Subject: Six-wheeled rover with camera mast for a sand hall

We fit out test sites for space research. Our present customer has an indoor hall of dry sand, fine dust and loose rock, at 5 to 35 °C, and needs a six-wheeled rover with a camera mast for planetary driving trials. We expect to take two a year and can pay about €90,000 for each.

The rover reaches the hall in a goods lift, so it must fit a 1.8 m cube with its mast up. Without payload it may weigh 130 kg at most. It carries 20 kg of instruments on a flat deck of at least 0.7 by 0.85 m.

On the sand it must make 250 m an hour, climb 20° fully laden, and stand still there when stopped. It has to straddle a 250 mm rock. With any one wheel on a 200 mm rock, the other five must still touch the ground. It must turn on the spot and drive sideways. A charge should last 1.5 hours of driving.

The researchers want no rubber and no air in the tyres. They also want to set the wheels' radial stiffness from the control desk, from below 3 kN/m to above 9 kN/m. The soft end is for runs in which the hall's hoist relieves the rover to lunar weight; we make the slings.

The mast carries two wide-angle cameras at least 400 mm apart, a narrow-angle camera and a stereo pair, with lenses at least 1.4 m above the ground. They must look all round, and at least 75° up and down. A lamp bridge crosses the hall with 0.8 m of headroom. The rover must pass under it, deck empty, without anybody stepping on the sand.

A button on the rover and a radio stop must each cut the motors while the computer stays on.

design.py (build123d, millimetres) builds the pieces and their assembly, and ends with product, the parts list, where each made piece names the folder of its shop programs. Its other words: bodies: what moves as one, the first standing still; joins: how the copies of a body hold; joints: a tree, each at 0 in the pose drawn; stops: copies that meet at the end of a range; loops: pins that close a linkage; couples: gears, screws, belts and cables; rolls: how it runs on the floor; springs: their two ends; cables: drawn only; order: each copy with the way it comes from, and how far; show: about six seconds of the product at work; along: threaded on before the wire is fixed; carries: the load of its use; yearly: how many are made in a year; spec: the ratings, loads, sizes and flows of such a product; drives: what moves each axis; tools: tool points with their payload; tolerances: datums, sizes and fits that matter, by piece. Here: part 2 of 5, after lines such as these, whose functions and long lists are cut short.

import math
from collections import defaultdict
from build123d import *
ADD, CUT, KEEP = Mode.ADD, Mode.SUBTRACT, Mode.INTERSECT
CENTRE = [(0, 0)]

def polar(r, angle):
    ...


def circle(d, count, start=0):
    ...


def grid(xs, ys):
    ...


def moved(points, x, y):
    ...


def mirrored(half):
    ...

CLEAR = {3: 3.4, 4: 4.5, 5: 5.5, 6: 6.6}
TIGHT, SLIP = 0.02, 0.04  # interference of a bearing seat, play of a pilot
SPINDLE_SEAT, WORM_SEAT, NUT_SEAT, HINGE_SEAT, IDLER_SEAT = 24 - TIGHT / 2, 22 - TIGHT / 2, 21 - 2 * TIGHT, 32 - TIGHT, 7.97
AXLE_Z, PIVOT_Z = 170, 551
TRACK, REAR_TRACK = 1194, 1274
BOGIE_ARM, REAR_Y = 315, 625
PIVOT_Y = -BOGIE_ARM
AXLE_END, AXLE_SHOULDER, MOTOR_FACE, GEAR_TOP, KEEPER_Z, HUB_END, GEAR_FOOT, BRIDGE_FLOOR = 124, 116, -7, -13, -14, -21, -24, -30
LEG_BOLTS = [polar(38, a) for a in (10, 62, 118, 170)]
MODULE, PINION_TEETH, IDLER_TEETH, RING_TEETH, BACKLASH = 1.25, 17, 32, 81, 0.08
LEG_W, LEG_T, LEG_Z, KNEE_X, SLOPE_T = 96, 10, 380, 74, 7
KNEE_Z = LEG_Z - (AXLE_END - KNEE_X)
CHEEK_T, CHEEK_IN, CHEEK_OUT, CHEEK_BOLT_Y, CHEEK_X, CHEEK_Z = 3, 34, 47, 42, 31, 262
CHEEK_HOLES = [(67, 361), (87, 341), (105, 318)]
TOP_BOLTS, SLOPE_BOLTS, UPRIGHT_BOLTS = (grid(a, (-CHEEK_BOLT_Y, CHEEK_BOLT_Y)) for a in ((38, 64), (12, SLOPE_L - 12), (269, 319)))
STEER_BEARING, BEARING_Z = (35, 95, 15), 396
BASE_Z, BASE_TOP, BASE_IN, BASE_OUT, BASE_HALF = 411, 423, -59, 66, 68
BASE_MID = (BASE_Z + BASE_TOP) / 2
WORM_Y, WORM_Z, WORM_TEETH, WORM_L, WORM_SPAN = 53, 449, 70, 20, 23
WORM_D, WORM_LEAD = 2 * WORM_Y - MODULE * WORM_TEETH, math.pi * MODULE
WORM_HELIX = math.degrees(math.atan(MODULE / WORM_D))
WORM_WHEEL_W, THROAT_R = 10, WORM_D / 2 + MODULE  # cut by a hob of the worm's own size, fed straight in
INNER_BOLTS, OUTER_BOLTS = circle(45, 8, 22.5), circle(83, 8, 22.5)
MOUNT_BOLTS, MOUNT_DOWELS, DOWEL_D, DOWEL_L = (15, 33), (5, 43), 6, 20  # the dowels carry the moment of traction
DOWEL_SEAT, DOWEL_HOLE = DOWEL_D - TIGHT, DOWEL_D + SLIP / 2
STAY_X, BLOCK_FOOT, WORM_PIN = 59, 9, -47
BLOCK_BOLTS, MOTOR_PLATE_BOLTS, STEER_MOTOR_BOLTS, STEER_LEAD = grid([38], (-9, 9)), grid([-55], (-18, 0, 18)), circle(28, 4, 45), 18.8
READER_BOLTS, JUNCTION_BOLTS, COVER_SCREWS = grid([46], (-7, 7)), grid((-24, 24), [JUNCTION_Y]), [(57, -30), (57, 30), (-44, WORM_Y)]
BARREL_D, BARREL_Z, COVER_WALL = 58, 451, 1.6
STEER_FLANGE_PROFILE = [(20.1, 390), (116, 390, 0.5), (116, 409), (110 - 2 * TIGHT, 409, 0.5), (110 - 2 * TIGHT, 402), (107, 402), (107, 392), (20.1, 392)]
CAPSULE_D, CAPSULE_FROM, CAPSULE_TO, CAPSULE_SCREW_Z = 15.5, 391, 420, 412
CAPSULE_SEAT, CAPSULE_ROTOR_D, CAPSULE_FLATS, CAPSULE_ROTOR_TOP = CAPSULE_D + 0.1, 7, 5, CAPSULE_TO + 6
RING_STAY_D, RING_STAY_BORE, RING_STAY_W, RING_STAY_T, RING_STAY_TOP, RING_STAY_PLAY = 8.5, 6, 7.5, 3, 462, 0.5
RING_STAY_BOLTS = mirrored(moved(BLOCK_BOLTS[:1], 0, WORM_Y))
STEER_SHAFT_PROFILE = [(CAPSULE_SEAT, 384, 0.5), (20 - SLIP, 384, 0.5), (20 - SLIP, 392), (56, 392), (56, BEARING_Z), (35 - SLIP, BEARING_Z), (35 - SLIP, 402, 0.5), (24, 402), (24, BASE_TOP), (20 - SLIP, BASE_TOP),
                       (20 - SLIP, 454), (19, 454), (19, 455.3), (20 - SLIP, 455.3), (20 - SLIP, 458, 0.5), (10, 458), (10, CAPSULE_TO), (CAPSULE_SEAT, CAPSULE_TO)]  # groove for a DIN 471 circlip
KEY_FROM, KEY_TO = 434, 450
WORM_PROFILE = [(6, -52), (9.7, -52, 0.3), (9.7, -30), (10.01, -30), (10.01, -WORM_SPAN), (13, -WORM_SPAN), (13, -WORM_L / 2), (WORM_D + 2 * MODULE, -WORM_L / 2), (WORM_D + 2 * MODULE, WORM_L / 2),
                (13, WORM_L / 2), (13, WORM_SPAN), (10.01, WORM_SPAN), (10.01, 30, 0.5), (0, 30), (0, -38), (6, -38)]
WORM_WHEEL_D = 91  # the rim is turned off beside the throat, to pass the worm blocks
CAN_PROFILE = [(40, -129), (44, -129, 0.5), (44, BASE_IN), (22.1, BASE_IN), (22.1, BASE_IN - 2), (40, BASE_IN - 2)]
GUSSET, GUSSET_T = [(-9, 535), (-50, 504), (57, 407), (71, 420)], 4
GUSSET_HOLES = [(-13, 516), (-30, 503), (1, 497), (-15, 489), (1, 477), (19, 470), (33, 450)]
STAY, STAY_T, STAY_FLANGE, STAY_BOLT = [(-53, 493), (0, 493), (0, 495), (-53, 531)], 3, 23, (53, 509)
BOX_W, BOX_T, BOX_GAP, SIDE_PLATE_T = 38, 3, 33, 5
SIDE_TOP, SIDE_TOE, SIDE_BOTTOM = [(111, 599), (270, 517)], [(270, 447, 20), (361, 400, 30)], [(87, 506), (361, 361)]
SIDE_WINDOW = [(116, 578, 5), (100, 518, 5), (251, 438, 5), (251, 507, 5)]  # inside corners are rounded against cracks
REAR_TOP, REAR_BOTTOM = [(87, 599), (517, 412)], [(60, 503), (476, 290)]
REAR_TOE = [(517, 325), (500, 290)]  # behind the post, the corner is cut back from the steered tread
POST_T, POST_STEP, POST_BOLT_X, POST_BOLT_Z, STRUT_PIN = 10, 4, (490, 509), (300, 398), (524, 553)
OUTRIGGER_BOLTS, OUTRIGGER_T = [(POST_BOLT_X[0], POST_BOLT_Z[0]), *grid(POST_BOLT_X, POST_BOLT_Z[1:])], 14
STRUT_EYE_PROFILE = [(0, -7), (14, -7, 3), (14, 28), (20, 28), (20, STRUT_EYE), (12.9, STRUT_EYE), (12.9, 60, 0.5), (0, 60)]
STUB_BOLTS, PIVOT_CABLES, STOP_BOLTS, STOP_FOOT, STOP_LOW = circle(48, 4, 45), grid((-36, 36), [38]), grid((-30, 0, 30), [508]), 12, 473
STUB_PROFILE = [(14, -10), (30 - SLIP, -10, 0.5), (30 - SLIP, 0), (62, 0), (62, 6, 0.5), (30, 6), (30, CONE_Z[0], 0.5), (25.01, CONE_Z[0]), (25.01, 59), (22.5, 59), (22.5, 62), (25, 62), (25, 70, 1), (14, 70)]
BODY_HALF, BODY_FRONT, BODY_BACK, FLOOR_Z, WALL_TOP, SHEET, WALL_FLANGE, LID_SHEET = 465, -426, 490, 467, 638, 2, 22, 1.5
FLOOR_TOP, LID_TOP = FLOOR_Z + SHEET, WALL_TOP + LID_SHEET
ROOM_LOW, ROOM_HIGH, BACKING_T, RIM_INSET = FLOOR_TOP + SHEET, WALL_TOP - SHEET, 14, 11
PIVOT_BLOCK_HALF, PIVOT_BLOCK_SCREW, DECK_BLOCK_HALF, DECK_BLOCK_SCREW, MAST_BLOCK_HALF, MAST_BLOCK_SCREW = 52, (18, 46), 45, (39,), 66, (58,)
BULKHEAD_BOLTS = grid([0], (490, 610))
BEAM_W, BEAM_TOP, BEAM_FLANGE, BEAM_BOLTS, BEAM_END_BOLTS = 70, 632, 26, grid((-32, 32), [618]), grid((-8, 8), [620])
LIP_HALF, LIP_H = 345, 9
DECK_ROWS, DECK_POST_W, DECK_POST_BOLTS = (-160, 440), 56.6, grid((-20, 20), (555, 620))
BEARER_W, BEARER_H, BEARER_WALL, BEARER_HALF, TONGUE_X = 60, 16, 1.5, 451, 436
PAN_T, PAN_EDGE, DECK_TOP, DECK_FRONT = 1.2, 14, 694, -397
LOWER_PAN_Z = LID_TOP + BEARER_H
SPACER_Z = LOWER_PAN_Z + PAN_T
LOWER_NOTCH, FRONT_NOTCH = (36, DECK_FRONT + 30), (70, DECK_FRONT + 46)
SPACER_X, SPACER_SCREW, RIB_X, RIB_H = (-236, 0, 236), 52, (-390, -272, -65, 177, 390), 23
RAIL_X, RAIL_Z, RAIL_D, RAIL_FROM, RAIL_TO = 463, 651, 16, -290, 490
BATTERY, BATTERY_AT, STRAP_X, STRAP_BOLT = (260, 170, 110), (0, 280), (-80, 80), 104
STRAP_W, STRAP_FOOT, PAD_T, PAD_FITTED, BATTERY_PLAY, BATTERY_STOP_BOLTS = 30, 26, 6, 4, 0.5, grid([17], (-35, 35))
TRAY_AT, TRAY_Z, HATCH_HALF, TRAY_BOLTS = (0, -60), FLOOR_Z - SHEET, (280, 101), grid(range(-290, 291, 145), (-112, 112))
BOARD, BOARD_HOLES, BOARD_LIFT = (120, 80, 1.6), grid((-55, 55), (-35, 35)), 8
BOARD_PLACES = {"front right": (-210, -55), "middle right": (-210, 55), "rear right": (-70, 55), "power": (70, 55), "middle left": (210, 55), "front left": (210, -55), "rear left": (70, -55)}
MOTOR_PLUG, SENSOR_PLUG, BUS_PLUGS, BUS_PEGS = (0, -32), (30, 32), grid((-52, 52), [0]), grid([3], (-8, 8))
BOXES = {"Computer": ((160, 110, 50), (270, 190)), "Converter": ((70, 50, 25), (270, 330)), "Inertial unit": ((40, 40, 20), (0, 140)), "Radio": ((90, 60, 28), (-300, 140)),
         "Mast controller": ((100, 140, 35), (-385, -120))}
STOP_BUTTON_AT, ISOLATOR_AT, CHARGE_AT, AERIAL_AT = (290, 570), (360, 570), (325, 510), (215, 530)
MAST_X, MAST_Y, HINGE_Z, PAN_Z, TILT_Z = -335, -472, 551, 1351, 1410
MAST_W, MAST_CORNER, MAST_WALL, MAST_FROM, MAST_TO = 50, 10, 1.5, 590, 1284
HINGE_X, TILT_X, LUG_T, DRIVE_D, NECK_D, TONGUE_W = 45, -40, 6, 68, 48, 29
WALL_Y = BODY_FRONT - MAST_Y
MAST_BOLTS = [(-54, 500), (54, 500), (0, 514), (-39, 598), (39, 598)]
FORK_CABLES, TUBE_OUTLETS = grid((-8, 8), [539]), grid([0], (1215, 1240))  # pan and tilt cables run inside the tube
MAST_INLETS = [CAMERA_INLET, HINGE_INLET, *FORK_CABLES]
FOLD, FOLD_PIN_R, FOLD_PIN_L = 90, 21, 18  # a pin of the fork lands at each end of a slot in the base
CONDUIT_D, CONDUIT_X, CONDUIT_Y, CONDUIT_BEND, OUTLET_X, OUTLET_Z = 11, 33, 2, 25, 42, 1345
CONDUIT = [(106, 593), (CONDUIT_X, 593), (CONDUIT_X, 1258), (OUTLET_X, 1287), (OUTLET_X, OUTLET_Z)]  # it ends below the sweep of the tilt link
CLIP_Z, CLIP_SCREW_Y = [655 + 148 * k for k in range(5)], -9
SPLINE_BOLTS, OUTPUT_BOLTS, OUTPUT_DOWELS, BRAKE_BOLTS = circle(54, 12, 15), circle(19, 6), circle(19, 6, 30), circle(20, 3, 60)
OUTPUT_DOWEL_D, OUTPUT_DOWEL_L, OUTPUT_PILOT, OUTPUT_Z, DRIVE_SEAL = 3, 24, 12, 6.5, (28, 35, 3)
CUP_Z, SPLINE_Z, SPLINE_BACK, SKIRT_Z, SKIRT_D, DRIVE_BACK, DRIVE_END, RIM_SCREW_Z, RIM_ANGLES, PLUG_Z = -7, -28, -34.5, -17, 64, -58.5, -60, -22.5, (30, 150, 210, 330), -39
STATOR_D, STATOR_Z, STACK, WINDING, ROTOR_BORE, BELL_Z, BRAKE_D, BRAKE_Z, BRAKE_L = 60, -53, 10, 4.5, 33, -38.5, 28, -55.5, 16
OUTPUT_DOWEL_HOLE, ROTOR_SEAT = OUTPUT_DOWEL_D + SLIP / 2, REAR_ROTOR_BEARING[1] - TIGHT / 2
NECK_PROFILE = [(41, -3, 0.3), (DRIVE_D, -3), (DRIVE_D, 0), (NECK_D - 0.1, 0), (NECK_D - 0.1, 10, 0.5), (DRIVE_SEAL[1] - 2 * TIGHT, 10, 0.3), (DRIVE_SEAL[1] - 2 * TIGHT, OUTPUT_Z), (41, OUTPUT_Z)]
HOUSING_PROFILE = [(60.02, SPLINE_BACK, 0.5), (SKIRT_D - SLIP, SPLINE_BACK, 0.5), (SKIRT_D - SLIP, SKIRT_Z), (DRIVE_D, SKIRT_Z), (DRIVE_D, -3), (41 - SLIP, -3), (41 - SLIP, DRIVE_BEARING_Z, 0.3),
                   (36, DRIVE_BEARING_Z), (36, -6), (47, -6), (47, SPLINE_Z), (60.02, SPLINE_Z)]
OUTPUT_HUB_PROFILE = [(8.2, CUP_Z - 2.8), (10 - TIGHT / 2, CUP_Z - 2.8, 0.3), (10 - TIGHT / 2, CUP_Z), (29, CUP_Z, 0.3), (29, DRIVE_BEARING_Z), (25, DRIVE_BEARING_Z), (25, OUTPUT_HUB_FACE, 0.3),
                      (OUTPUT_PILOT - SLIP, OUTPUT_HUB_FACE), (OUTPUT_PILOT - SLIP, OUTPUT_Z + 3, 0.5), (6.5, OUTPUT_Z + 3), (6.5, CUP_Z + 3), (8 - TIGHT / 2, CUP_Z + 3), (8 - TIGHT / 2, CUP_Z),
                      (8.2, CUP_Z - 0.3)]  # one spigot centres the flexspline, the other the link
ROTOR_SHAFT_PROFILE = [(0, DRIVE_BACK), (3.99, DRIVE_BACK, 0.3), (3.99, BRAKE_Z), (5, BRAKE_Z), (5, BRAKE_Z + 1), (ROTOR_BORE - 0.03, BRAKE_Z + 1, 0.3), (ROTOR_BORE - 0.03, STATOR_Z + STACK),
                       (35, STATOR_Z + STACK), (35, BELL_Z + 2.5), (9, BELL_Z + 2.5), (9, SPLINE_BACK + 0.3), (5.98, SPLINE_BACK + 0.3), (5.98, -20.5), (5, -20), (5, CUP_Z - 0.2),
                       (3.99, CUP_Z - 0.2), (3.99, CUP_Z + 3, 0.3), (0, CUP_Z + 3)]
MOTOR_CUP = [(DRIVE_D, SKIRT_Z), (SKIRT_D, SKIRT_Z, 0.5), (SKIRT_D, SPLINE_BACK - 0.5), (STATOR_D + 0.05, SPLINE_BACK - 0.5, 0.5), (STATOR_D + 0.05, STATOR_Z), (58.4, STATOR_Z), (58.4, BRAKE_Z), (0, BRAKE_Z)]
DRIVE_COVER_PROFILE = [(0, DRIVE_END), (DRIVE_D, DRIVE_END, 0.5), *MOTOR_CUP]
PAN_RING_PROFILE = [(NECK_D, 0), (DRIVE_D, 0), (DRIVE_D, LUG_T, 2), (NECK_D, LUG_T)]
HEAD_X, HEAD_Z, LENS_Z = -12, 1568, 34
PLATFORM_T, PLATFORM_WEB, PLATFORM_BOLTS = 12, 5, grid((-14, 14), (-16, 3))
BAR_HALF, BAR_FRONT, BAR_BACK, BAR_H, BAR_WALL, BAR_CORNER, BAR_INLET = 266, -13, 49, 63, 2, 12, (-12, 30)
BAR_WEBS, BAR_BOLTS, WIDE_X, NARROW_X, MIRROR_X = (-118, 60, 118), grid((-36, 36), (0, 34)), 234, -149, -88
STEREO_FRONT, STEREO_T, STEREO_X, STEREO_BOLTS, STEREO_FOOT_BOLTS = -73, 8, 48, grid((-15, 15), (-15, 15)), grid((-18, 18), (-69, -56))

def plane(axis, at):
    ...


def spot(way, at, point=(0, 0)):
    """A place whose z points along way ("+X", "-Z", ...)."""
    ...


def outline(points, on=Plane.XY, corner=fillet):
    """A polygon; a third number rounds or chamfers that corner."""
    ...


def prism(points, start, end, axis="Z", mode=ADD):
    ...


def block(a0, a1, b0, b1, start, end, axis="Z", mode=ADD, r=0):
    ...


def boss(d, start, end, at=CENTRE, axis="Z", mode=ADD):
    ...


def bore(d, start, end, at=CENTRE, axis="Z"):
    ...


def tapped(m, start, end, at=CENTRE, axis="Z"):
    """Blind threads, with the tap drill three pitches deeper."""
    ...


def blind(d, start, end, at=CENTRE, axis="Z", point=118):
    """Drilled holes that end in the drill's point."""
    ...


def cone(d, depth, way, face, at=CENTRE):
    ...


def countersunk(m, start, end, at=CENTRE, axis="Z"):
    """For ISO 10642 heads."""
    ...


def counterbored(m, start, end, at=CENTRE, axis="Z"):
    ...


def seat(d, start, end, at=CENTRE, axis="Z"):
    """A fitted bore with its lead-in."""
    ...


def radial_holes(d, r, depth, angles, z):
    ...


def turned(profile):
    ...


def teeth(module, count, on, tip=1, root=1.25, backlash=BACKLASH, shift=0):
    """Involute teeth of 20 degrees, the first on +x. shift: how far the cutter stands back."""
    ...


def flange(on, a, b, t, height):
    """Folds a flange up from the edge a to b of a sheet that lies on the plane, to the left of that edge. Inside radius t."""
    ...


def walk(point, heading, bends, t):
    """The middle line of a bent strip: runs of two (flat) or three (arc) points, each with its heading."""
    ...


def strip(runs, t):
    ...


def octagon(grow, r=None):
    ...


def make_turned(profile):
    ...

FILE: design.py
def make_leg_upright():
    inside, outside = AXLE_END, AXLE_END + LEG_T
    with BuildPart() as upright:
        prism(mirrored([(45, 164, 4), (45, 198, 12), (LEG_W / 2, 207), (LEG_W / 2, KNEE_Z)]), inside, outside, "X")
        prism([(-30, 340), (-30, 306, 4.5), (30, 277, 4.5), (30, 340)], inside, outside, "X", CUT)
        prism([(-30, 287, 4.5), (-30, 214, 4.5), (30, 214, 4.5), (30, 258, 4.5)], inside, outside, "X", CUT)
        bore(50, inside, outside, [(0, AXLE_Z)], "X")
        block(-5, 5, AXLE_Z, 310, inside, inside + 6, "X", CUT)  # cable channel
        counterbored(5, outside, inside, moved(LEG_BOLTS, 0, AXLE_Z), "X")
        bore(4, inside, outside, [(y, z) for z, y in UPRIGHT_BOLTS], "X")
    return upright.part


def slope_place():
    return Location((KNEE_X, 0, LEG_Z), (0, 45, 0))


def make_leg_cheek(side):
    back = [(CHEEK_X, LEG_Z), (KNEE_X, LEG_Z), (AXLE_END, KNEE_Z), (AXLE_END, CHEEK_Z)]
    mitre = CHEEK_T * math.tan(math.pi / 8)
    rim = [(AXLE_END - CHEEK_T, CHEEK_Z), (AXLE_END - CHEEK_T, KNEE_Z - mitre, 7), (KNEE_X - mitre, LEG_Z - CHEEK_T, 7), (CHEEK_X, LEG_Z - CHEEK_T)]
    with BuildPart() as cheek:
        with BuildSketch(plane("Y", side * CHEEK_IN)):
            with BuildLine():
                Polyline((CHEEK_X, 367), *back, (108, CHEEK_Z))
                RadiusArc((CHEEK_X, 367), (108, CHEEK_Z), 150)
            make_face()
        extrude(amount=CHEEK_T, dir=(0, side, 0))
        prism(back + rim, side * CHEEK_IN, side * CHEEK_OUT, "Y")
        bore(17, -CHEEK_OUT, CHEEK_OUT, CHEEK_HOLES, "Y")
        bore(CLEAR[4], LEG_Z - CHEEK_T, LEG_Z, TOP_BOLTS)
        bore(CLEAR[4], AXLE_END - CHEEK_T, AXLE_END, [(y, z) for z, y in UPRIGHT_BOLTS], "X")
        with Locations(*[slope_place() * Pos(*p) for p in SLOPE_BOLTS]):
            Cylinder(CLEAR[4] / 2, 2 * CHEEK_T + 1, mode=CUT)
    return cheek.part


# ---- Steering
def make_steering_flange():
    with BuildPart() as cup:
        turned(STEER_FLANGE_PROFILE)
        bore(CLEAR[4], 390, 392, INNER_BOLTS)
    return cup.part


def key_outline():
    with BuildSketch(plane("X", 6.5)) as key:
        with Locations((0, (KEY_FROM + KEY_TO) / 2)):
            SlotOverall(KEY_TO - KEY_FROM, 6, rotation=90)  # DIN 6885 A 6 x 6
    return key.sketch


def make_steering_shaft():
    with BuildPart() as shaft:
        turned(STEER_SHAFT_PROFILE)
        bore(CLEAR[4], 392, BEARING_Z, INNER_BOLTS)
        extrude(key_outline(), 6, mode=CUT)
        bore(3, 0, 12, [(0, CAPSULE_SCREW_Z)], "X")
    return shaft.part


def make_slip_ring_stay():
    """Its tube hangs free in the steering shaft, shields the standing lead, and ends in a fork on the rotor's flats."""
    foot, fork = CAPSULE_TO + RING_STAY_PLAY, (CAPSULE_FLATS + RING_STAY_PLAY) / 2
    with BuildPart() as stay:
        boss(RING_STAY_D, foot, RING_STAY_TOP)
        boss(2 * RING_STAY_W, RING_STAY_TOP - RING_STAY_T, RING_STAY_TOP)
        with BuildSketch(plane("Z", RING_STAY_TOP)):
            for x, y in RING_STAY_BOLTS:
                SlotCenterPoint((x / 2, y / 2), (x, y), RING_STAY_W)
        extrude(amount=-RING_STAY_T)
        boss(RING_STAY_W, BASE_TOP, RING_STAY_TOP - RING_STAY_T, RING_STAY_BOLTS)
        bore(CLEAR[4], BASE_TOP, RING_STAY_TOP, RING_STAY_BOLTS)
        bore(RING_STAY_BORE, foot, RING_STAY_TOP)
        cone(RING_STAY_BORE + 3, 1.6, "+Z", RING_STAY_TOP)
        prism(mirrored([(fork + 0.5, foot), (fork, foot + 1), (fork, CAPSULE_ROTOR_TOP + RING_STAY_PLAY)]), -RING_STAY_D, RING_STAY_D, "Y", CUT)
    return stay.part


def motor_plate_screws(side):
    return [(x, side * (WORM_Y + y)) for x, y in MOTOR_PLATE_BOLTS[1:]]


def make_steering_base():
    half = [(BASE_IN, -77), (-47, -77), (-47, -BASE_HALF, 4.5), (BASE_OUT, -BASE_HALF, 2)]
    with BuildPart() as base:
        prism(half + [(p[0], -p[1], *p[2:]) for p in reversed(half)], BASE_Z, BASE_TOP)
        boss(108, BASE_Z - 1.5, BASE_Z)
        seat(STEER_BEARING[1] + TIGHT, BASE_Z - 1.5, BASE_Z)
        bore(70, BASE_Z, BASE_TOP)
        bore(4, BASE_Z, BASE_TOP, OUTER_BOLTS)
        tapped(3, BASE_TOP, BASE_TOP - 7, READER_BOLTS)
        for side in (-1, 1):  # the worm lies on either side, for a left or a right unit
            bore(4, BASE_Z - 2, BASE_TOP, [(end * x, side * WORM_Y + y) for x, y in BLOCK_BOLTS for end in (-1, 1)])
            bore(CLEAR[4], BASE_Z, BASE_TOP, motor_plate_screws(side))
            tapped(3, BASE_TOP, BASE_TOP - 7, [(x, side * y) for x, y in JUNCTION_BOLTS])
            counterbored(3, BASE_Z, BASE_TOP, [(x, side * y) for x, y in COVER_SCREWS[1:]])
            tapped(6, BASE_IN, BASE_IN + 13.5, [(side * y, BASE_MID) for y in MOUNT_BOLTS], "X")
            blind(DOWEL_SEAT, BASE_IN, BASE_IN + DOWEL_L / 2 + 1, [(side * y, BASE_MID) for y in MOUNT_DOWELS], "X")
            tapped(5, side * BASE_HALF, side * (BASE_HALF - 13), [(STAY_X, BASE_MID)], "Y")
            blind(3.4, side * BASE_HALF, side * (BASE_HALF - 4), [(0, BASE_MID)], "Y")
            blind(3.4, BASE_OUT, BASE_OUT - 4, [(side * 22, BASE_MID)], "X")
    return base.part


def make_worm_block():
    axis = [(0, WORM_Z)]
    with BuildPart() as pillow:
        prism([(WORM_SPAN, BASE_TOP), (46.5, BASE_TOP), (46.5, BASE_TOP + BLOCK_FOOT), (32, BASE_TOP + BLOCK_FOOT), (32, WORM_Z + 14), (WORM_SPAN, WORM_Z + 14)], -13, 13, "Y")
        seat(WORM_SEAT, WORM_SPAN, WORM_SPAN + 6, axis, "X")
        bore(18, WORM_SPAN, 32, axis, "X")
        bore(CLEAR[4], BASE_TOP, BASE_TOP + BLOCK_FOOT, BLOCK_BOLTS)
    return pillow.part


def make_worm():
    root, tip = WORM_D / 2 - 1.25 * MODULE, WORM_D / 2 + MODULE + 0.3
    half = lambda r: WORM_LEAD / 4 + BACKLASH + (r - WORM_D / 2) * math.tan(math.radians(20))
    gap = outline([(root, -half(root)), (tip, -half(tip)), (tip, half(tip)), (root, half(root))], Plane.XZ)
    turn = Solid.sweep(gap.face(), Edge.make_helix(WORM_LEAD, WORM_LEAD, WORM_D / 2), is_frenet=True)
    with BuildPart() as worm:
        add(make_turned(WORM_PROFILE), rotation=(0, 0, 90))
        for k in range(-3, 3):
            add(Pos(0, 0, k * WORM_LEAD) * turn, mode=CUT)
        bore(2.5, -6, 6, [(0, WORM_PIN)], "X")
    return worm.part


def throat(z):
    return THROAT_R - math.sqrt(THROAT_R ** 2 - z ** 2)


def make_worm_wheel():
    """Throated: the worm bears along a line across each tooth."""
    half, twist = WORM_WHEEL_W / 2, math.degrees(2 * math.tan(math.radians(WORM_HELIX)) / (MODULE * WORM_TEETH))
    with BuildPart() as wheel:
        loft([teeth(MODULE, WORM_TEETH, plane("Z", z).rotated((0, 0, z * twist)), shift=throat(z)) for z in (-half, 0, half)])
        boss(WORM_WHEEL_D, -WORM_WHEEL_W, WORM_WHEEL_W, mode=KEEP)
        boss(32, -18, -half)
        seat(20, -18, half)
        cone(20.6, 0.4, "+Z", half)
        block(0, 12.8, -3, 3, -18, half, mode=CUT)  # DIN 6885 keyway
        bore(18, -half, half, circle(56, 6, 30))
    return wheel.part

def lead_slot(width, on, at, depth):
    """For the steering motor's six-way ribbon."""
    with BuildSketch(on) as slot:
        with Locations(at):
            SlotCenterToCenter(6.5, width)
    extrude(slot.sketch, depth, mode=CUT)


def make_motor_plate():
    inside = BASE_IN + 8
    with BuildPart() as plate:
        block(-24, 24, BASE_TOP, WORM_Z, BASE_IN, inside, "X")
        boss(48, BASE_IN, inside, [(0, WORM_Z)], "X")
        bore(18, BASE_IN, inside, [(0, WORM_Z)], "X")
        counterbored(3, inside, BASE_IN, moved(STEER_MOTOR_BOLTS, 0, WORM_Z), "X")
        lead_slot(4.4, plane("X", BASE_IN), (0, WORM_Z + STEER_LEAD), inside - BASE_IN)
        tapped(4, BASE_TOP, BASE_TOP + 9, MOTOR_PLATE_BOLTS)
    return plate.part


def make_motor_can():
    with BuildPart() as can:
        turned(CAN_PROFILE)
        bore(CLEAR[3], BASE_IN - 2, BASE_IN, STEER_MOTOR_BOLTS)
        lead_slot(2.4, plane("Z", BASE_IN - 2), (0, STEER_LEAD - 0.4), 2)
    return can.part


def cover_body(inset, mode):
    half = BASE_HALF - inset
    barrels = grid((-WORM_Y, WORM_Y), [BARREL_Z])
    boss(BARREL_D - 2 * inset, -50.7 + inset, 49 - inset, barrels, "X", mode)
    boss(44 - 2 * inset, 0, 55 - inset, barrels, "X", mode)
    block(-50.7 + inset, 49 - inset, -half, half, BASE_TOP - 3, BARREL_Z, mode=mode)
    block(-50.7 + inset, 49 - inset, -WORM_Y, WORM_Y, BASE_TOP, 478 - inset, mode=mode)
    prism([(40, 2 - half), (58 - inset / 2, 2 - half, 6), (BASE_OUT - inset, -45, 20), (BASE_OUT - inset, 45, 20), (58 - inset / 2, half - 2, 6), (40, half - 2)], BASE_TOP - 3, 463 - inset, mode=mode)


def make_steering_cover(worm, gusset):
    """worm, gusset: the side (+1 or -1 in y) on which each lies; 0 for no gusset."""
    screws = [(x, -worm * y) for x, y in COVER_SCREWS]
    with BuildPart() as cover:
        cover_body(0, ADD)
        cover_body(COVER_WALL, CUT)
        boss(BARREL_D, -57, -50, [(worm * WORM_Y, BARREL_Z)], "X")  # hood over the motor plate
        bore(49, -60, -50.7, [(worm * WORM_Y, WORM_Z)], "X")
        block(-60, -50.7, -90, 90, BASE_Z, 464, mode=CUT)
        block(-90, 90, -90, 90, BASE_Z, BASE_TOP, mode=CUT)
        for x, y in screws:
            block(x - 6, x + 8, y - 4.5, y + 4.5, BASE_TOP, BASE_TOP + 11)
        bore(2.3, BASE_TOP, BASE_TOP + 9, screws)
        block(worm * WORM_Y - 7, worm * WORM_Y + 7, BASE_Z, WORM_Z + 22, -50.7, -48, "X", CUT)
        bore(11, -52, -48, [(0, 462)], "X")
        if gusset:  # the gusset passes through the barrel in a slot
            slot = offset(outline(GUSSET, plane("Y", gusset * (BASE_HALF + GUSSET_T / 2))), 0.5, mode=Mode.PRIVATE)
            extrude(slot, GUSSET_T / 2 + 0.3, both=True, mode=CUT)
    return cover.part


def make_gusset():
    with BuildPart() as gusset:
        prism([(*p, 1) for p in GUSSET], 0, GUSSET_T)
        bore(14, 0, GUSSET_T, GUSSET_HOLES)
        bore(10, 0, GUSSET_T, [(47, 433)])
        bore(CLEAR[5], 0, GUSSET_T, [(STAY_X, BASE_MID)])
    return gusset.part


def make_gusset_angle(side):
    """Lies in the xy plane with its flange toward +z; side mirrors it."""
    shape = [(x, side * z) for x, z in STAY]
    with BuildPart() as angle:
        prism(shape, 0, STAY_T)
        flange(Plane.XY, *(shape[-1], shape[0])[::side], STAY_T, STAY_FLANGE)
        bore(14, 0, STAY_T, [(-38, side * 505)])
        bore(8, 0, STAY_T, [(-23, side * 500.5)])
        bore(CLEAR[5], BASE_IN, BASE_IN + STAY_T, [(side * STAY_BOLT[1], BASE_HALF - STAY_BOLT[0])], "X")
    return angle.part


# ---- Bogies, built in the pivot's frame: x along the beam, y up from the floor, z outward
SIDE_BOLTS, SIDE_DOWELS = (mirrored([(BOGIE_ARM - y, BASE_MID) for y in row]) for row in (MOUNT_BOLTS, MOUNT_DOWELS))
REAR_BOLTS = mirrored(OUTRIGGER_BOLTS)
REAR_MOUNT_BOLTS = [(REAR_Y + side * y, BASE_MID) for side in (-1, 1) for y in MOUNT_BOLTS]


def make_side_bogie_plate():
    with BuildPart() as plate:
        prism(mirrored(SIDE_TOP + SIDE_TOE + SIDE_BOTTOM[::-1]), 0, SIDE_PLATE_T)
        for side in (-1, 1):
            prism([(side * x, z, r) for x, z, r in SIDE_WINDOW], 0, SIDE_PLATE_T, mode=CUT)
            bore(CLEAR[5], 0, SIDE_PLATE_T, [(side * (BOGIE_ARM - STAY_BOLT[0]), STAY_BOLT[1])])
        bore(57.2, 0, SIDE_PLATE_T, [(0, PIVOT_Z)])
        bore(DOWEL_HOLE, 0, SIDE_PLATE_T, SIDE_DOWELS)
        bore(CLEAR[6], 0, SIDE_PLATE_T, SIDE_BOLTS)
    return plate.part


def make_toe_block():
    """Stands on the bottom chord between the plates, where a steering unit is bolted on"""
    (x0, z0), (x1, z1) = SIDE_BOTTOM
    on_chord = lambda x: (x, z0 + ((x - x0) * (z1 - z0) + BOX_T * math.dist(*SIDE_BOTTOM)) / (x1 - x0))
    half = BOX_W / 2 - SIDE_PLATE_T
    with BuildPart() as toe:
        prism([on_chord(262), on_chord(277), (318, on_chord(277)[1]), (318, 421), (310, 425), (262, 425)], -half, half)
        bore(CLEAR[6], -half, half, SIDE_BOLTS)
        bore(DOWEL_HOLE, -half, half, SIDE_DOWELS)
    return toe.part


def make_rear_bogie_plate():
    with BuildPart() as plate:
        prism(mirrored(REAR_TOP + REAR_TOE + REAR_BOTTOM[::-1]), 0, BOX_T)
        bore(57.2, 0, BOX_T, [(0, PIVOT_Z)])
        bore(CLEAR[6], 0, BOX_T, REAR_BOLTS)
        bore(9, 0, BOX_T, grid((-445, 445), [325]))
        bore(64, 0, BOX_T, mirrored([(130, 524), (230, 477)]))
    return plate.part


def chord_bends(line, inward):
    """Start, heading and bends of the strip that follows a bogie's top (inward = -1) or bottom (+1) edge."""
    (x0, z0), (x1, z1) = line
    angle = math.degrees(math.atan2(z0 - z1, x1 - x0))
    setback = (BOX_T + BOX_T * (inward < 0)) * math.tan(math.radians(angle / 2))
    leg = math.hypot(x1 - x0, z1 - z0) - setback - 2
    start = Vector(-x1, z1) + polar(inward * BOX_T / 2, angle + 90) + polar(2, angle)
    return start, angle, [(leg, BOX_T, -angle), (2 * (x0 - setback), BOX_T, -angle), (leg, 0, 0)]


def make_chord(line, inward, plate_t=BOX_T):
    with BuildPart() as chord:
        extrude(strip(walk(*chord_bends(line, inward), BOX_T), BOX_T), BOX_W - 2 * plate_t, dir=(0, 0, -1))
    return chord.part


def make_pivot_stub():
    with BuildPart() as stub:
        turned(STUB_PROFILE)
        bore(CLEAR[6], 0, 6, STUB_BOLTS)
    return stub.part


def make_bogie_stop(swing, bottom):
    """The bogie's belly lies flat on one slope of the nose at each end of its swing"""
    (ax, az), (bx, bz) = polar(1, -swing), polar(PIVOT_Z - bottom[0][1], -90 - swing)
    slope = [(s * ax + bx, PIVOT_Z + s * az + bz) for s in (44, 56)]
    with BuildPart() as stop:
        block(-40, 40, STOP_LOW, 517, 0, STOP_FOOT, r=2)
        prism(mirrored(slope + [(slope[1][0], STOP_LOW)]), STOP_FOOT, BOX_GAP + BOX_W)
        bore(CLEAR[6], 0, STOP_FOOT, STOP_BOLTS)
    return stop.part


def make_rear_post(side):
    shape = [(482, 290), (533, 290), (533, 491, 4.5), (536, 495), (536, 513), (533, 517, 4.5), (533, 539, 4.5), (536, 543), (536, 562, 2),
             (494, 562, 2), (494, 543, 2), (507, 543, 4.5), (507, 513, 4.5), (495, 513, 2), (495, 495, 2), (507, 495, 4.5), (507, 410, 4.5), (482, 410)]
    flip = lambda points: [(side * p[0], *p[1:]) for p in points]
    with BuildPart() as post:
        prism(flip(shape), -POST_T, 0)
        block(side * 480, side * 497, 280, 420, -POST_T, POST_STEP - POST_T, mode=CUT)
        bore(CLEAR[6], -POST_T, 0, flip(grid((*POST_BOLT_X, 524), POST_BOLT_Z)))
        bore(5.5, -POST_T, 0, flip([(501, 553), (503, 504)]))
        bore(5, -POST_T, 0, flip([STRUT_PIN]))
    return post.part


REAR_FACE = BODY_BACK + SHEET + BOX_GAP  # the rear bogie's front face
OUTRIGGER_X = REAR_TRACK / 2 + BASE_IN
STRUT_SPACER = REAR_Y - BASE_HALF - (REAR_FACE - POST_T)  # keeps the strut clear of the cover


def make_outrigger(side):
    back, inside, end = REAR_FACE + BOX_W, OUTRIGGER_X - OUTRIGGER_T, REAR_Y + MOUNT_BOLTS[1] + 8
    flip = lambda points: [(side * p[0], *p[1:]) for p in points]
    with BuildPart() as outrigger:
        prism(flip([(482, back), (OUTRIGGER_X, back), (OUTRIGGER_X, end), (inside, end), (inside, back + OUTRIGGER_T, 7), (482, back + OUTRIGGER_T)]), 384, 425)
        prism(flip([(482, 292), (498, 292), (530, 384, 11), (OUTRIGGER_X, 384), (OUTRIGGER_X, 425), (482, 425)]), back, back + OUTRIGGER_T, "Y")
        bore(6, back, back + OUTRIGGER_T, flip(OUTRIGGER_BOLTS), "Y")
        bore(CLEAR[6], side * inside, side * OUTRIGGER_X, REAR_MOUNT_BOLTS, "X")
        bore(DOWEL_HOLE, side * OUTRIGGER_X, side * (inside - 7), [(REAR_Y - y, BASE_MID) for y in MOUNT_DOWELS], "X")
    return outrigger.part


def make_strut_eye():
    with BuildPart() as eye:
        turned(STRUT_EYE_PROFILE)
        for side in (-1, 1):
            block(-10, 10, side * 3, side * 10, -7, 28, mode=CUT)
        bore(5.1, -3, 3, axis="Y")
    return eye.part


# ---- Body. Walls and the members behind them are built with x along the wall, y up from the floor and z outward.
def wall_frame(name):
    return {"left": spot("+X", BODY_HALF), "right": Rot(0, 0, 180) * spot("+X", BODY_HALF), "front": spot("-Y", BODY_FRONT), "rear": Rot(0, 0, 180) * spot("-Y", -BODY_BACK)}[name]


CORNER_X = BODY_HALF - RIM_INSET
MEMBERS = {  # piece, its place along the wall, and its screws to each side of that
    "left": [("Pivot block", PIVOT_Y, PIVOT_BLOCK_SCREW)] + [("Deck block", y, DECK_BLOCK_SCREW) for y in DECK_ROWS] + [("Wall post", 140, [0])],
    "right": [("Pivot block", -PIVOT_Y, PIVOT_BLOCK_SCREW)] + [("Deck block", -y, DECK_BLOCK_SCREW) for y in DECK_ROWS] + [("Wall post", -140, [0])],
    "front": [("Mast block", MAST_X, MAST_BLOCK_SCREW)] + [("Wall post", x, [0]) for x in (-CORNER_X, -30, 210, CORNER_X)],
    "rear": [("Pivot block", 0, PIVOT_BLOCK_SCREW)] + [("Wall post", x, [0]) for x in (-250, 250)]}


def both_sides(offsets):
    return sorted({side * x for side in (-1, 1) for x in offsets})


def rim_screws():
    """Floor and lid are screwed to the members through the walls' flanges."""
    places = [wall_frame(wall) * Pos(at + step, 0, -RIM_INSET) for wall, members in MEMBERS.items() for _, at, apart in members for step in both_sides(apart)]
    return [(p.position.X, p.position.Y) for p in places]


def make_wall(name):
    across = name in ("front", "rear")
    a, b = (-BODY_HALF, BODY_HALF) if across else sorted(y * (1 if name == "left" else -1) for y in (BODY_FRONT + SHEET + 0.2, BODY_BACK - SHEET - 0.2))
    short = 0 if across else WALL_FLANGE - SHEET + 0.1
    low, high = FLOOR_TOP + 2 * SHEET, WALL_TOP - 2 * SHEET
    inward = Plane((0, 0, 0), (1, 0, 0), (0, 0, -1))
    screws = [(wall_frame(name).inverse() * Pos(*p)).position for p in rim_screws()]
    with BuildPart() as wall:
        block(a + short, b - short, low, high, -SHEET, 0)
        block(a, b, low + 1, high - 1, -SHEET, 0)
        flange(inward, (a + short, -high), (b - short, -high), SHEET, WALL_FLANGE)
        flange(inward, (b - short, -low), (a + short, -low), SHEET, WALL_FLANGE)
        bore(CLEAR[4], FLOOR_Z, LID_TOP, [(p.X, p.Z) for p in screws if p.Z > -WALL_FLANGE], "Y")
        for member, at, _ in MEMBERS[name]:
            if member == "Pivot block":
                pivot_holes(at, -SHEET)
            if member == "Deck block":
                bore(CLEAR[5], -SHEET, 0, moved(DECK_POST_BOLTS, at, 0))
            if member == "Mast block":
                bore(CLEAR[6], -SHEET, 0, moved(MAST_BOLTS, at, 0))
                bore(11, -SHEET, 0, moved(MAST_INLETS, at, 0))
        if name == "right":
            for d, (y, z) in ((22.3, STOP_BUTTON_AT), (22.3, ISOLATOR_AT), (16.2, CHARGE_AT), (16.2, AERIAL_AT)):
                bore(d, -SHEET, 0, [(-y, z)])
    return wall.part


def pivot_holes(x, depth):
    bore(31, depth, 0, [(x, PIVOT_Z)])
    bore(CLEAR[6], depth, 0, moved(STUB_BOLTS, x, PIVOT_Z) + moved(STOP_BOLTS, x, 0))
    bore(11, depth, 0, moved(PIVOT_CABLES, x, PIVOT_Z))


def make_doubler():
    with BuildPart() as doubler:
        block(-90, 90, 473, 629, -SHEET, 0, r=10)
        pivot_holes(0, -SHEET)
    return doubler.part


def backing(half, screws):
    block(-half, half, ROOM_LOW, ROOM_HIGH, -SHEET - BACKING_T, -SHEET)
    for end, way in ((ROOM_LOW, 1), (ROOM_HIGH, -1)):
        block(-half, half, end, end + way * 2.5, -SHEET - 2.5, -SHEET, mode=CUT)  # clears the wall's bend
        tapped(4, end, end + way * 10, grid(both_sides(screws), [-RIM_INSET]), "Y")


def make_pivot_block():
    inside = -SHEET - BACKING_T
    with BuildPart() as member:
        backing(PIVOT_BLOCK_HALF, PIVOT_BLOCK_SCREW)
        seat(30, -SHEET, inside, [(0, PIVOT_Z)])
        bore(6, inside, 0, moved(STUB_BOLTS, 0, PIVOT_Z) + STOP_BOLTS)
        bore(5, inside, 0, BULKHEAD_BOLTS + BEAM_BOLTS)
        bore(22, inside, 0, moved(PIVOT_CABLES, 0, PIVOT_Z))
    return member.part


def make_deck_block():
    inside = -SHEET - BACKING_T
    with BuildPart() as member:
        backing(DECK_BLOCK_HALF, DECK_BLOCK_SCREW)
        bore(5, inside, 0, DECK_POST_BOLTS + BEAM_END_BOLTS)
        for low, high in ((ROOM_LOW + 8, 547), (563, 612)):
            block(-34, 34, low, high, inside, 0, mode=CUT, r=9)
    return member.part


def make_mast_block():
    inside = -SHEET - BACKING_T
    with BuildPart() as member:
        backing(MAST_BLOCK_HALF, MAST_BLOCK_SCREW)
        bore(6, inside, 0, MAST_BOLTS)
        block(-50, 50, 524, 588, inside, 0, mode=CUT, r=9)
    return member.part


def make_wall_post():
    with BuildPart() as post:
        block(-6, 6, ROOM_LOW, ROOM_HIGH, -SHEET - BACKING_T, 12 - SHEET - BACKING_T)
        for end, way in ((ROOM_LOW, 1), (ROOM_HIGH, -1)):
            tapped(4, end, end + way * 10, [(0, -RIM_INSET)], "Y")
    return post.part


def make_bulkhead():
    """The cross member between the side pivots"""
    half, low, high = BODY_HALF - 3 * SHEET - BACKING_T, ROOM_LOW + 4, ROOM_HIGH - 4
    with BuildPart() as bulkhead:
        block(-half, half, low, high, 0, SHEET)
        flange(Plane.XY, (half, low), (half, high), SHEET, 32)
        flange(Plane.XY, (-half, high), (-half, low), SHEET, 32)
        bore(CLEAR[5], -BODY_HALF, BODY_HALF, [(z, 20) for _, z in BULKHEAD_BOLTS], "X")
        bore(11, -BODY_HALF, BODY_HALF, [(PIVOT_Z, 20)], "X")
        bore(100, 0, SHEET, grid(range(-360, 361, 120), [PIVOT_Z]))
    return bulkhead.part


BEAM_HALF, BEAM_BACK = BODY_HALF - SHEET - BACKING_T, BODY_BACK - SHEET - BACKING_T


def make_rear_beam():
    """Braces the rear pivot against the side walls, with the lid on or off"""
    under, corner = Plane((0, 0, BEAM_TOP), (1, 0, 0), (0, 0, -1)), 1
    half, front, back = BEAM_HALF - 2 * SHEET, BEAM_BACK - BEAM_W + 2 * SHEET, BEAM_BACK - 2 * SHEET
    with BuildPart() as beam:
        block(-half, half, front, back, BEAM_TOP - SHEET, BEAM_TOP)
        flange(under, (corner - half, -back), (half - corner, -back), SHEET, BEAM_FLANGE)
        flange(under, (half - corner, -front), (corner - half, -front), SHEET, BEAM_FLANGE)
        flange(under, (half, corner - back), (half, -corner - front), SHEET, BEAM_FLANGE)
        flange(under, (-half, -corner - front), (-half, corner - back), SHEET, BEAM_FLANGE)
        bore(CLEAR[5], back, BEAM_BACK, BEAM_BOLTS, "Y")
        bore(11, BEAM_BACK - BEAM_W, front, BEAM_BOLTS, "Y")  # for the driver
        bore(CLEAR[5], -BEAM_HALF, BEAM_HALF, moved(BEAM_END_BOLTS, DECK_ROWS[1], 0), "X")
    return beam.part


def box_bolts(size):
    return grid((8 - size[0] / 2, size[0] / 2 - 8), [0])


STRAP_BOLTS = moved(grid(STRAP_X, (-STRAP_BOLT, STRAP_BOLT)), *BATTERY_AT)
BATTERY_STOPS = [Pos(*BATTERY_AT, FLOOR_TOP) * Rot(0, 0, turn) * Pos(BATTERY[0] / 2 + BATTERY_PLAY, 0) for turn in (0, 180)]
BATTERY_BOLTS = STRAP_BOLTS + [tuple((stop * Pos(*p)).position)[:2] for stop in BATTERY_STOPS for p in BATTERY_STOP_BOLTS]


def make_floor():
    (x, y), (half_x, half_y) = TRAY_AT, HATCH_HALF
    with BuildPart() as floor:
        block(-BODY_HALF, BODY_HALF, BODY_FRONT, BODY_BACK, 0, SHEET, r=2)
        bore(CLEAR[4], 0, SHEET, rim_screws() + BATTERY_BOLTS + [p for size, at in BOXES.values() for p in moved(box_bolts(size), *at)])
        block(x - half_x, x + half_x, y - half_y, y + half_y, 0, SHEET, mode=CUT, r=6)  # hatch
        bore(5.4, 0, SHEET, moved(TRAY_BOLTS, x, y))
    return floor.part


def make_lid():
    under, edge = Plane((0, 0, LID_SHEET), (1, 0, 0), (0, 0, -1)), BODY_FRONT - 0.3 + LID_SHEET
    with BuildPart() as lid:
        block(3 - BODY_HALF, BODY_HALF - 3, BODY_FRONT + 3, BODY_BACK - 3, 0, LID_SHEET, r=4)
        block(-LIP_HALF, LIP_HALF, edge, 0, 0, LID_SHEET)
        flange(under, (LIP_HALF, -edge), (-LIP_HALF, -edge), LID_SHEET, LIP_H)  # lip over the front wall
        bore(CLEAR[4], 0, LID_SHEET, rim_screws())
    return lid.part


STANDOFFS = [p for at in BOARD_PLACES.values() for p in moved(BOARD_HOLES, *at)]


def make_board_tray():
    """Shuts the floor's hatch from below; boards and fuses come down with it"""
    with BuildPart() as tray:
        block(-300, 300, -122, 122, 0, SHEET, r=6)
        bore(CLEAR[4], 0, SHEET, TRAY_BOLTS)
        bore(4.2, 0, SHEET, STANDOFFS)
    return tray.part


def strap_bends():
    side, top = BATTERY[2] + PAD_FITTED - 3 * SHEET, BATTERY[1] + 2 * (BATTERY_PLAY - SHEET)
    return (-top / 2 - 3 * SHEET - STRAP_FOOT, SHEET / 2), 0, [(STRAP_FOOT, SHEET, 90), (side, SHEET, -90), (top, SHEET, -90), (side, SHEET, 90), (STRAP_FOOT, 0, 0)]


def make_battery_strap():
    with BuildPart() as strap:
        extrude(strip(walk(*strap_bends(), SHEET), SHEET), STRAP_W, dir=(0, 0, -1))
        bore(CLEAR[4], 0, SHEET, grid((-STRAP_BOLT, STRAP_BOLT), [-STRAP_W / 2]), "Y")
    return strap.part


def make_battery_pad():
    """Drawn as cut; the strap squeezes it by a third."""
    with BuildPart() as pad:
        block(-STRAP_W / 2, STRAP_W / 2, -80, 80, -PAD_T, 0)
    return pad.part


def make_battery_stop():
    with BuildPart() as stop:
        block(2 * SHEET, 28, -50, 50, 0, SHEET)
        flange(Plane.XY, (2 * SHEET, 50), (2 * SHEET, -50), SHEET, 30)
        bore(CLEAR[4], 0, SHEET, BATTERY_STOP_BOLTS)
    return stop.part


def make_board():
    with BuildPart() as board:
        block(-BOARD[0] / 2, BOARD[0] / 2, -BOARD[1] / 2, BOARD[1] / 2, 0, BOARD[2])
        bore(3.2, 0, BOARD[2], BOARD_HOLES)
        bore(3, 0, BOARD[2], [p for at in BUS_PLUGS for p in moved(BUS_PEGS, *at)])  # Molex Mega-Fit pegs
    return board.part


# ---- Deck
def make_deck_post():
    wall, low, high = BODY_HALF, LID_TOP + BEARER_WALL + 0.2, LOWER_PAN_Z - BEARER_WALL
    shape = [(wall, 545), (wall + 5, 545), (wall + 5, 626, 7), (wall + 9, 638), (wall + 9, 661), (BEARER_HALF, 661), (BEARER_HALF, high), (TONGUE_X - 10, high), (TONGUE_X - 10, low), (wall, low)]
    with BuildPart() as post:
        prism(shape, -DECK_POST_W / 2, DECK_POST_W / 2, "Y")
        bore(RAIL_D + 0.2, -DECK_POST_W, DECK_POST_W, [(RAIL_X, RAIL_Z)], "Y")
        bore(CLEAR[5], wall, wall + 6, DECK_POST_BOLTS, "X")
        bore(5, low, high, grid([TONGUE_X], (-15, 15)))
    return post.part


def make_deck_bearer():
    half, wall = BEARER_W / 2, BEARER_WALL
    with BuildPart() as bearer:
        block(-half, half, 0, BEARER_H, -BEARER_HALF, BEARER_HALF, "X")
        block(wall - half, half - wall, wall, BEARER_H - wall, -BEARER_HALF, BEARER_HALF, "X", CUT)
        bore(CLEAR[5], BEARER_H - wall, BEARER_H, grid((-TONGUE_X, TONGUE_X), (-15, 15)))
    return bearer.part


def spacer_screws(rows):
    return [(x, y + side * SPACER_SCREW) for x, y in grid(SPACER_X, rows) for side in (-1, 1)]


TONGUE_SCREWS = [(x, y + side * 15) for x, y in grid((-TONGUE_X, TONGUE_X), DECK_ROWS) for side in (-1, 1)]


def make_pan(shape, rows, lower=False):
    """A deck panel with its edges folded down; its top lies on z = 0."""
    under = Plane((0, 0, 0), (1, 0, 0), (0, 0, -1))
    gaps = [y + side * (BEARER_W / 2 + 1) for y in DECK_ROWS for side in (-1, 1)]
    with BuildPart() as pan:
        prism(shape, -PAN_T, 0)
        for a, b in zip(shape, shape[1:] + shape[:1]):
            if max(abs(a[0]), abs(b[0])) <= FRONT_NOTCH[0]:  # the notch has an edging of its own
                continue
            step = (Vector(b) - Vector(a)).normalized()
            stations = [(a[0] + step.X, a[1] + step.Y), (b[0] - step.X, b[1] - step.Y)]
            if lower and abs(a[1] - b[1]) > 500:  # the bearers pass through the side edges
                stations[1:1] = [(a[0], y) for y in sorted(gaps, reverse=a[1] > b[1])]
            for p, q in zip(stations[::2], stations[1::2]):
                flange(under, (q[0], -q[1]), (p[0], -p[1]), PAN_T, PAN_EDGE)
        bore(CLEAR[4], -PAN_T, 0, spacer_screws(rows))
        if lower:
            bore(CLEAR[5], -PAN_T, 0, TONGUE_SCREWS)
    return pan.part


def edging_bends(notch):
    half, side = notch[0] - PAN_T, notch[1] - DECK_FRONT - PAN_T
    return (-notch[0] - PAN_T / 2, DECK_FRONT), 90, [(side, PAN_T, -90), (2 * half, PAN_T, -90), (side, 0, 0)]


def make_edging(notch):
    with BuildPart() as edging:
        extrude(strip(walk(*edging_bends(notch), PAN_T), PAN_T), PAN_EDGE - PAN_T, dir=(0, 0, -1))
    return edging.part


def make_deck_spacer():
    height, screws = DECK_TOP - PAN_T - SPACER_Z, grid([0], (-SPACER_SCREW, SPACER_SCREW))
    with BuildPart() as spacer:
        block(-28, 28, -57, 57, 0, height, r=2)
        block(-25, 25, -47, 47, 0, height, mode=CUT, r=9)
        tapped(4, 0, 10, screws)
        tapped(4, height, height - 10, screws)
    return spacer.part


RIB_FROM, RIB_TO = DECK_FRONT - 3, 528  # they reach under the panels' folded edges


def make_deck_rib():
    with BuildPart() as rib:
        block(-5, 5, 0, RIB_H, RIB_FROM, RIB_TO, "Y", r=3)
        block(-4, 4, 1, RIB_H - 1, RIB_FROM, RIB_TO, "Y", CUT, r=2)
    return rib.part


# ---- Mast
def make_drive_neck():
    with BuildPart() as neck:
        turned(NECK_PROFILE)
        bore(CLEAR[3], -3, 0, SPLINE_BOLTS)
    return neck.part


def make_drive_housing():
    with BuildPart() as housing:
        turned(HOUSING_PROFILE)
        bore(CLEAR[3], SPLINE_Z, -3, SPLINE_BOLTS)
        radial_holes(3, SKIRT_D / 2, 10, RIM_ANGLES, RIM_SCREW_Z)
        radial_holes(1.8, DRIVE_D / 2, 17, [0], -4.5)  # for the encoder's lead, potted
    return housing.part


def make_output_hub():
    with BuildPart() as hub:
        turned(OUTPUT_HUB_PROFILE)
        bore(4.2, CUP_Z, OUTPUT_Z, OUTPUT_BOLTS)
        bore(OUTPUT_DOWEL_D - TIGHT, CUP_Z, OUTPUT_Z, OUTPUT_DOWELS)
    return hub.part


def make_rotor_shaft():
    """The rotor sits on its bell, the brake inside it."""
    with BuildPart() as shaft:
        turned(ROTOR_SHAFT_PROFILE)
        with BuildSketch(plane("Z", BELL_Z)):
            Circle(BRAKE_D / 2 + 1)
            Circle(5.96 / 2, mode=CUT)
            with Locations((3.5, 0)):
                Rectangle(2, 6)  # flat for the brake's hub
        extrude(amount=BRAKE_Z + 1 - BELL_Z, mode=CUT)
        block(2.5, 4, -3, 3, SPLINE_Z, -20, mode=CUT)  # flat for the wave generator's set screw
    return shaft.part


def motor_seats(z, turn, outside):
    """In a cup whose drive has its origin at height z and its plug toward the angle turn."""
    with BuildSketch(plane("Z", z + BRAKE_Z)) as room:
        Circle(58.4 / 2)
        Circle(BRAKE_D / 2, mode=CUT)
    extrude(room.sketch, DRIVE_BACK - BRAKE_Z, mode=CUT)
    bore(ROTOR_SEAT, z + BRAKE_Z, z + DRIVE_BACK)
    bore(7, z + DRIVE_BACK, z + DRIVE_BACK - 0.3)
    countersunk(3, outside, z + BRAKE_Z, [tuple(Vector(p).rotate(Axis.Z, turn))[:2] for p in BRAKE_BOLTS])
    radial_holes(CLEAR[3], DRIVE_D / 2, 3, [a + turn for a in RIM_ANGLES], z + RIM_SCREW_Z)
    radial_holes(6.5, DRIVE_D / 2, 5, [turn], z + PLUG_Z)
    radial_holes(1.8, DRIVE_D / 2, 6, [turn], z + DRIVE_BACK + 1.5)  # for the brake's lead, potted


def output_holes(face, way, place=list, axis="Z"):
    """Pilot and dowel holes of a link that a drive carries; way is the sign from its face inward."""
    bore(OUTPUT_PILOT, face, face + way * 3.5, place(CENTRE), axis)
    blind(OUTPUT_DOWEL_HOLE, face, face + way * 8.5, place(OUTPUT_DOWELS), axis, point=140)


def make_drive_cover():
    with BuildPart() as cover:
        turned(DRIVE_COVER_PROFILE)
        motor_seats(0, 0, DRIVE_END)
    return cover.part


def make_pan_ring():
    with BuildPart() as ring:
        turned(PAN_RING_PROFILE)
        bore(3, 0, LUG_T, SPLINE_BOLTS)
    return ring.part


def lying(points, z):
    """A drive's bolt circle as (y, z), when the drive lies along x with its plug underneath."""
    return [(b, z - a) for a, b in points]

def make_mast_base():
    face, axis = WALL_Y - 6, [(0, HINGE_Z)]
    with BuildPart() as base:
        prism(mirrored([(37, 505, 4.5), (37, 492, 4), (67, 492, 4), (67, 530), (48, 570, 9), (48, 607, 4)]), face, WALL_Y, "Y")
        for d, a, b in ((DRIVE_D, HINGE_X - LUG_T, HINGE_X), (53, -40, -27)):
            boss(d, a, b, axis, "X")
            block(0, face, HINGE_Z - d / 2, HINGE_Z + d / 2, a, b, "X")
        seat(NECK_D, HINGE_X, 0, axis, "X")
        seat(HINGE_SEAT, -40, 0, axis, "X")
        bore(3, 0, HINGE_X, lying(SPLINE_BOLTS, HINGE_Z), "X")
        bore(CLEAR[6], face, WALL_Y, MAST_BOLTS, "Y")
        block(-24, 36, 526, 578, face, WALL_Y, "Y", CUT, r=4.5)
        with BuildSketch(plane("X", -40)):
            with Locations(*axis):
                SlotArc(Edge.make_three_point_arc(*[polar(FOLD_PIN_R, 90 + k * FOLD / 2) for k in range(3)]), DOWEL_D + 0.1)
        extrude(amount=13, mode=CUT)
    return base.part


def make_mast_fork():
    axis, half, face = [(0, HINGE_Z)], MAST_W / 2, HINGE_X - OUTPUT_Z
    with BuildPart() as fork:
        prism(octagon(0), HINGE_Z + 8, 587)
        prism(octagon(2), 587, 612)
        prism(octagon(0.1, 3.1), MAST_FROM, 612, mode=CUT)
        for side in (-1, 1):
            boss(30, side * 16, side * half, axis, "X")
            block(-15, 15, HINGE_Z, HINGE_Z + 8, side * 16, side * half, "X")
        boss(DRIVE_SEAL[0], half, face, axis, "X")
        bore(24, HINGE_Z, MAST_FROM)
        seat(14, -half, -16, axis, "X")
        tapped(4, face, face - 10, lying(OUTPUT_BOLTS, HINGE_Z), "X")
        output_holes(face, -1, lambda points: lying(points, HINGE_Z), "X")
        blind(DOWEL_SEAT, -half, 10 - half, [(0, HINGE_Z + FOLD_PIN_R)], "X", point=140)
    return fork.part


def make_mast_tube():
    with BuildPart() as tube:
        prism(octagon(0, 3), MAST_FROM, MAST_TO)
        prism(octagon(-MAST_WALL, 1.5), MAST_FROM, MAST_TO, mode=CUT)
        bore(2.3, 20, MAST_W, grid([CLIP_SCREW_Y], CLIP_Z), "X")
        bore(11, 20, MAST_W, TUBE_OUTLETS, "Y")
    return tube.part


MAST_SLEEVE_PROFILE = [(0, 1262), (66, 1262), (66, 1292), (DRIVE_D, 1292), *[(d, PAN_Z + z, *edge) for d, z, *edge in MOTOR_CUP]]


def make_mast_sleeve():
    with BuildPart() as sleeve:
        turned(MAST_SLEEVE_PROFILE)
        bore(70, 1262, 1286)
        prism(octagon(2), 1262, 1286)
        prism(octagon(0.1, 3.1), 1262, MAST_TO, mode=CUT)
        motor_seats(PAN_Z, 180, MAST_TO)
    return sleeve.part


def make_conduit():
    with BuildPart() as conduit:
        with BuildLine(Plane.XZ) as path:
            FilletPolyline(*CONDUIT, radius=CONDUIT_BEND)
        with BuildSketch(plane("X", CONDUIT[0][0])):
            with Locations((0, CONDUIT[0][1])):
                Circle(CONDUIT_D / 2)
                Circle(CONDUIT_D / 2 - 1, mode=CUT)
        sweep(path=path.line)
    return conduit.part


def make_tilt_link():
    low, high, axis = PAN_Z + 11, PAN_Z + 17, [(0, TILT_Z)]
    with BuildPart() as link:
        boss(NECK_D, low, high)
        boss(DRIVE_SEAL[0], PAN_Z + OUTPUT_Z, low)
        boss(DRIVE_D, TILT_X, TILT_X + LUG_T, axis, "X")
        prism([(TILT_X, low), (0, low), (0, high), (TILT_X + LUG_T, high, 17), (TILT_X + LUG_T, TILT_Z), (TILT_X, TILT_Z)], -NECK_D / 2, NECK_D / 2, "Y")
        seat(NECK_D, TILT_X, TILT_X + LUG_T, axis, "X")
        bore(3, TILT_X, TILT_X + LUG_T + 1, lying(SPLINE_BOLTS, TILT_Z), "X")
        bore(4, PAN_Z + OUTPUT_Z, high, OUTPUT_BOLTS)
        output_holes(PAN_Z + OUTPUT_Z, 1)
    return link.part


def make_head_bracket():
    axis, stem, face = TILT_Z - HEAD_Z, TILT_X + 11 - HEAD_X, TILT_X + OUTPUT_Z - HEAD_X
    shelf, roof, star = axis + 58, -PLATFORM_T, -50
    with BuildPart() as bracket:
        boss(TONGUE_W, stem, stem + 7, [(0, axis)], "X")
        boss(DRIVE_SEAL[0], face, stem, [(0, axis)], "X")
        prism(mirrored([(TONGUE_W / 2, axis), (TONGUE_W / 2, axis + 16, 5.5), (22, axis + 16), (22, shelf)]), stem, stem + 7, "X")
        prism([(stem, axis + 16), (stem + 7, axis + 16), (stem + 7, axis + 21, 8.5), (29, shelf), (stem, shelf)], -22, 22, "Y")
        block(-19, 19, axis - 10, shelf, stem + 7, 30, "X", CUT, r=5.5)  # leaves a gusset front and back
        block(-29, 29, -22, 22, shelf, roof)
        block(-26, 26, shelf + 3, roof - 7, -22, 8, "Y", CUT, r=8.3)
        for angle in range(0, 360, 90):  # pockets between the crossed ribs
            corners = [Vector(p).rotate(Axis.Z, angle) for p in ((0, 4), (20, 24), (-20, 24))]
            prism([(p.X, p.Y + star, 5.2) for p in corners], 8, 19, "Y", CUT)
        block(-24, 24, shelf + 5, star - 27, 8, 19, "Y", CUT, r=5.5)
        bore(5.5, 8, 22, [(0, star)], "Y")
        for z in (-22, -78):
            block(12, 22, z - 7, z + 7, 29, 34, "X")  # cable tie lugs
        bore(4, roof - 7, roof, PLATFORM_BOLTS)
        bore(4, face, stem + 7, lying(OUTPUT_BOLTS, axis), "X")
        output_holes(face, 1, lambda points: lying(points, axis), "X")
    return bracket.part


def make_tilt_cap():
    """Hides the bracket's tongue and the ends of the output screws; y is up."""
    with BuildPart() as cap:
        boss(NECK_D, 0, 9)
        bore(TONGUE_W + 0.2, 0, 7)
        block(-TONGUE_W / 2 - 0.1, TONGUE_W / 2 + 0.1, 0, NECK_D, 0, 7, mode=CUT)
        block(-NECK_D, NECK_D, 10, NECK_D, 0, 7, mode=CUT)
        bore(3, 0, NECK_D, [(0, 3.5)], "X")
    return cap.part


def make_head_platform():
    with BuildPart() as platform:
        prism(mirrored([(30, -74, 3), (30, -60, 9), (42, -50, 3), (42, 43, 3)]), -PLATFORM_T, 0)
        block(-27, 27, -85, -28, -PLATFORM_T, -PLATFORM_WEB, mode=CUT, r=5.5)
        bore(CLEAR[4], -PLATFORM_T, 0, BAR_BOLTS + STEREO_FOOT_BOLTS)
        countersunk(4, 0, -PLATFORM_T, PLATFORM_BOLTS)
    return platform.part


def bar_outline(grow):
    return mirrored([(BAR_HALF - BAR_CORNER + grow / 2, BAR_FRONT - grow), (BAR_HALF + grow, BAR_FRONT + BAR_CORNER - grow / 2), (BAR_HALF + grow, BAR_BACK + grow)])


CAMERAS = (-WIDE_X, NARROW_X, WIDE_X)
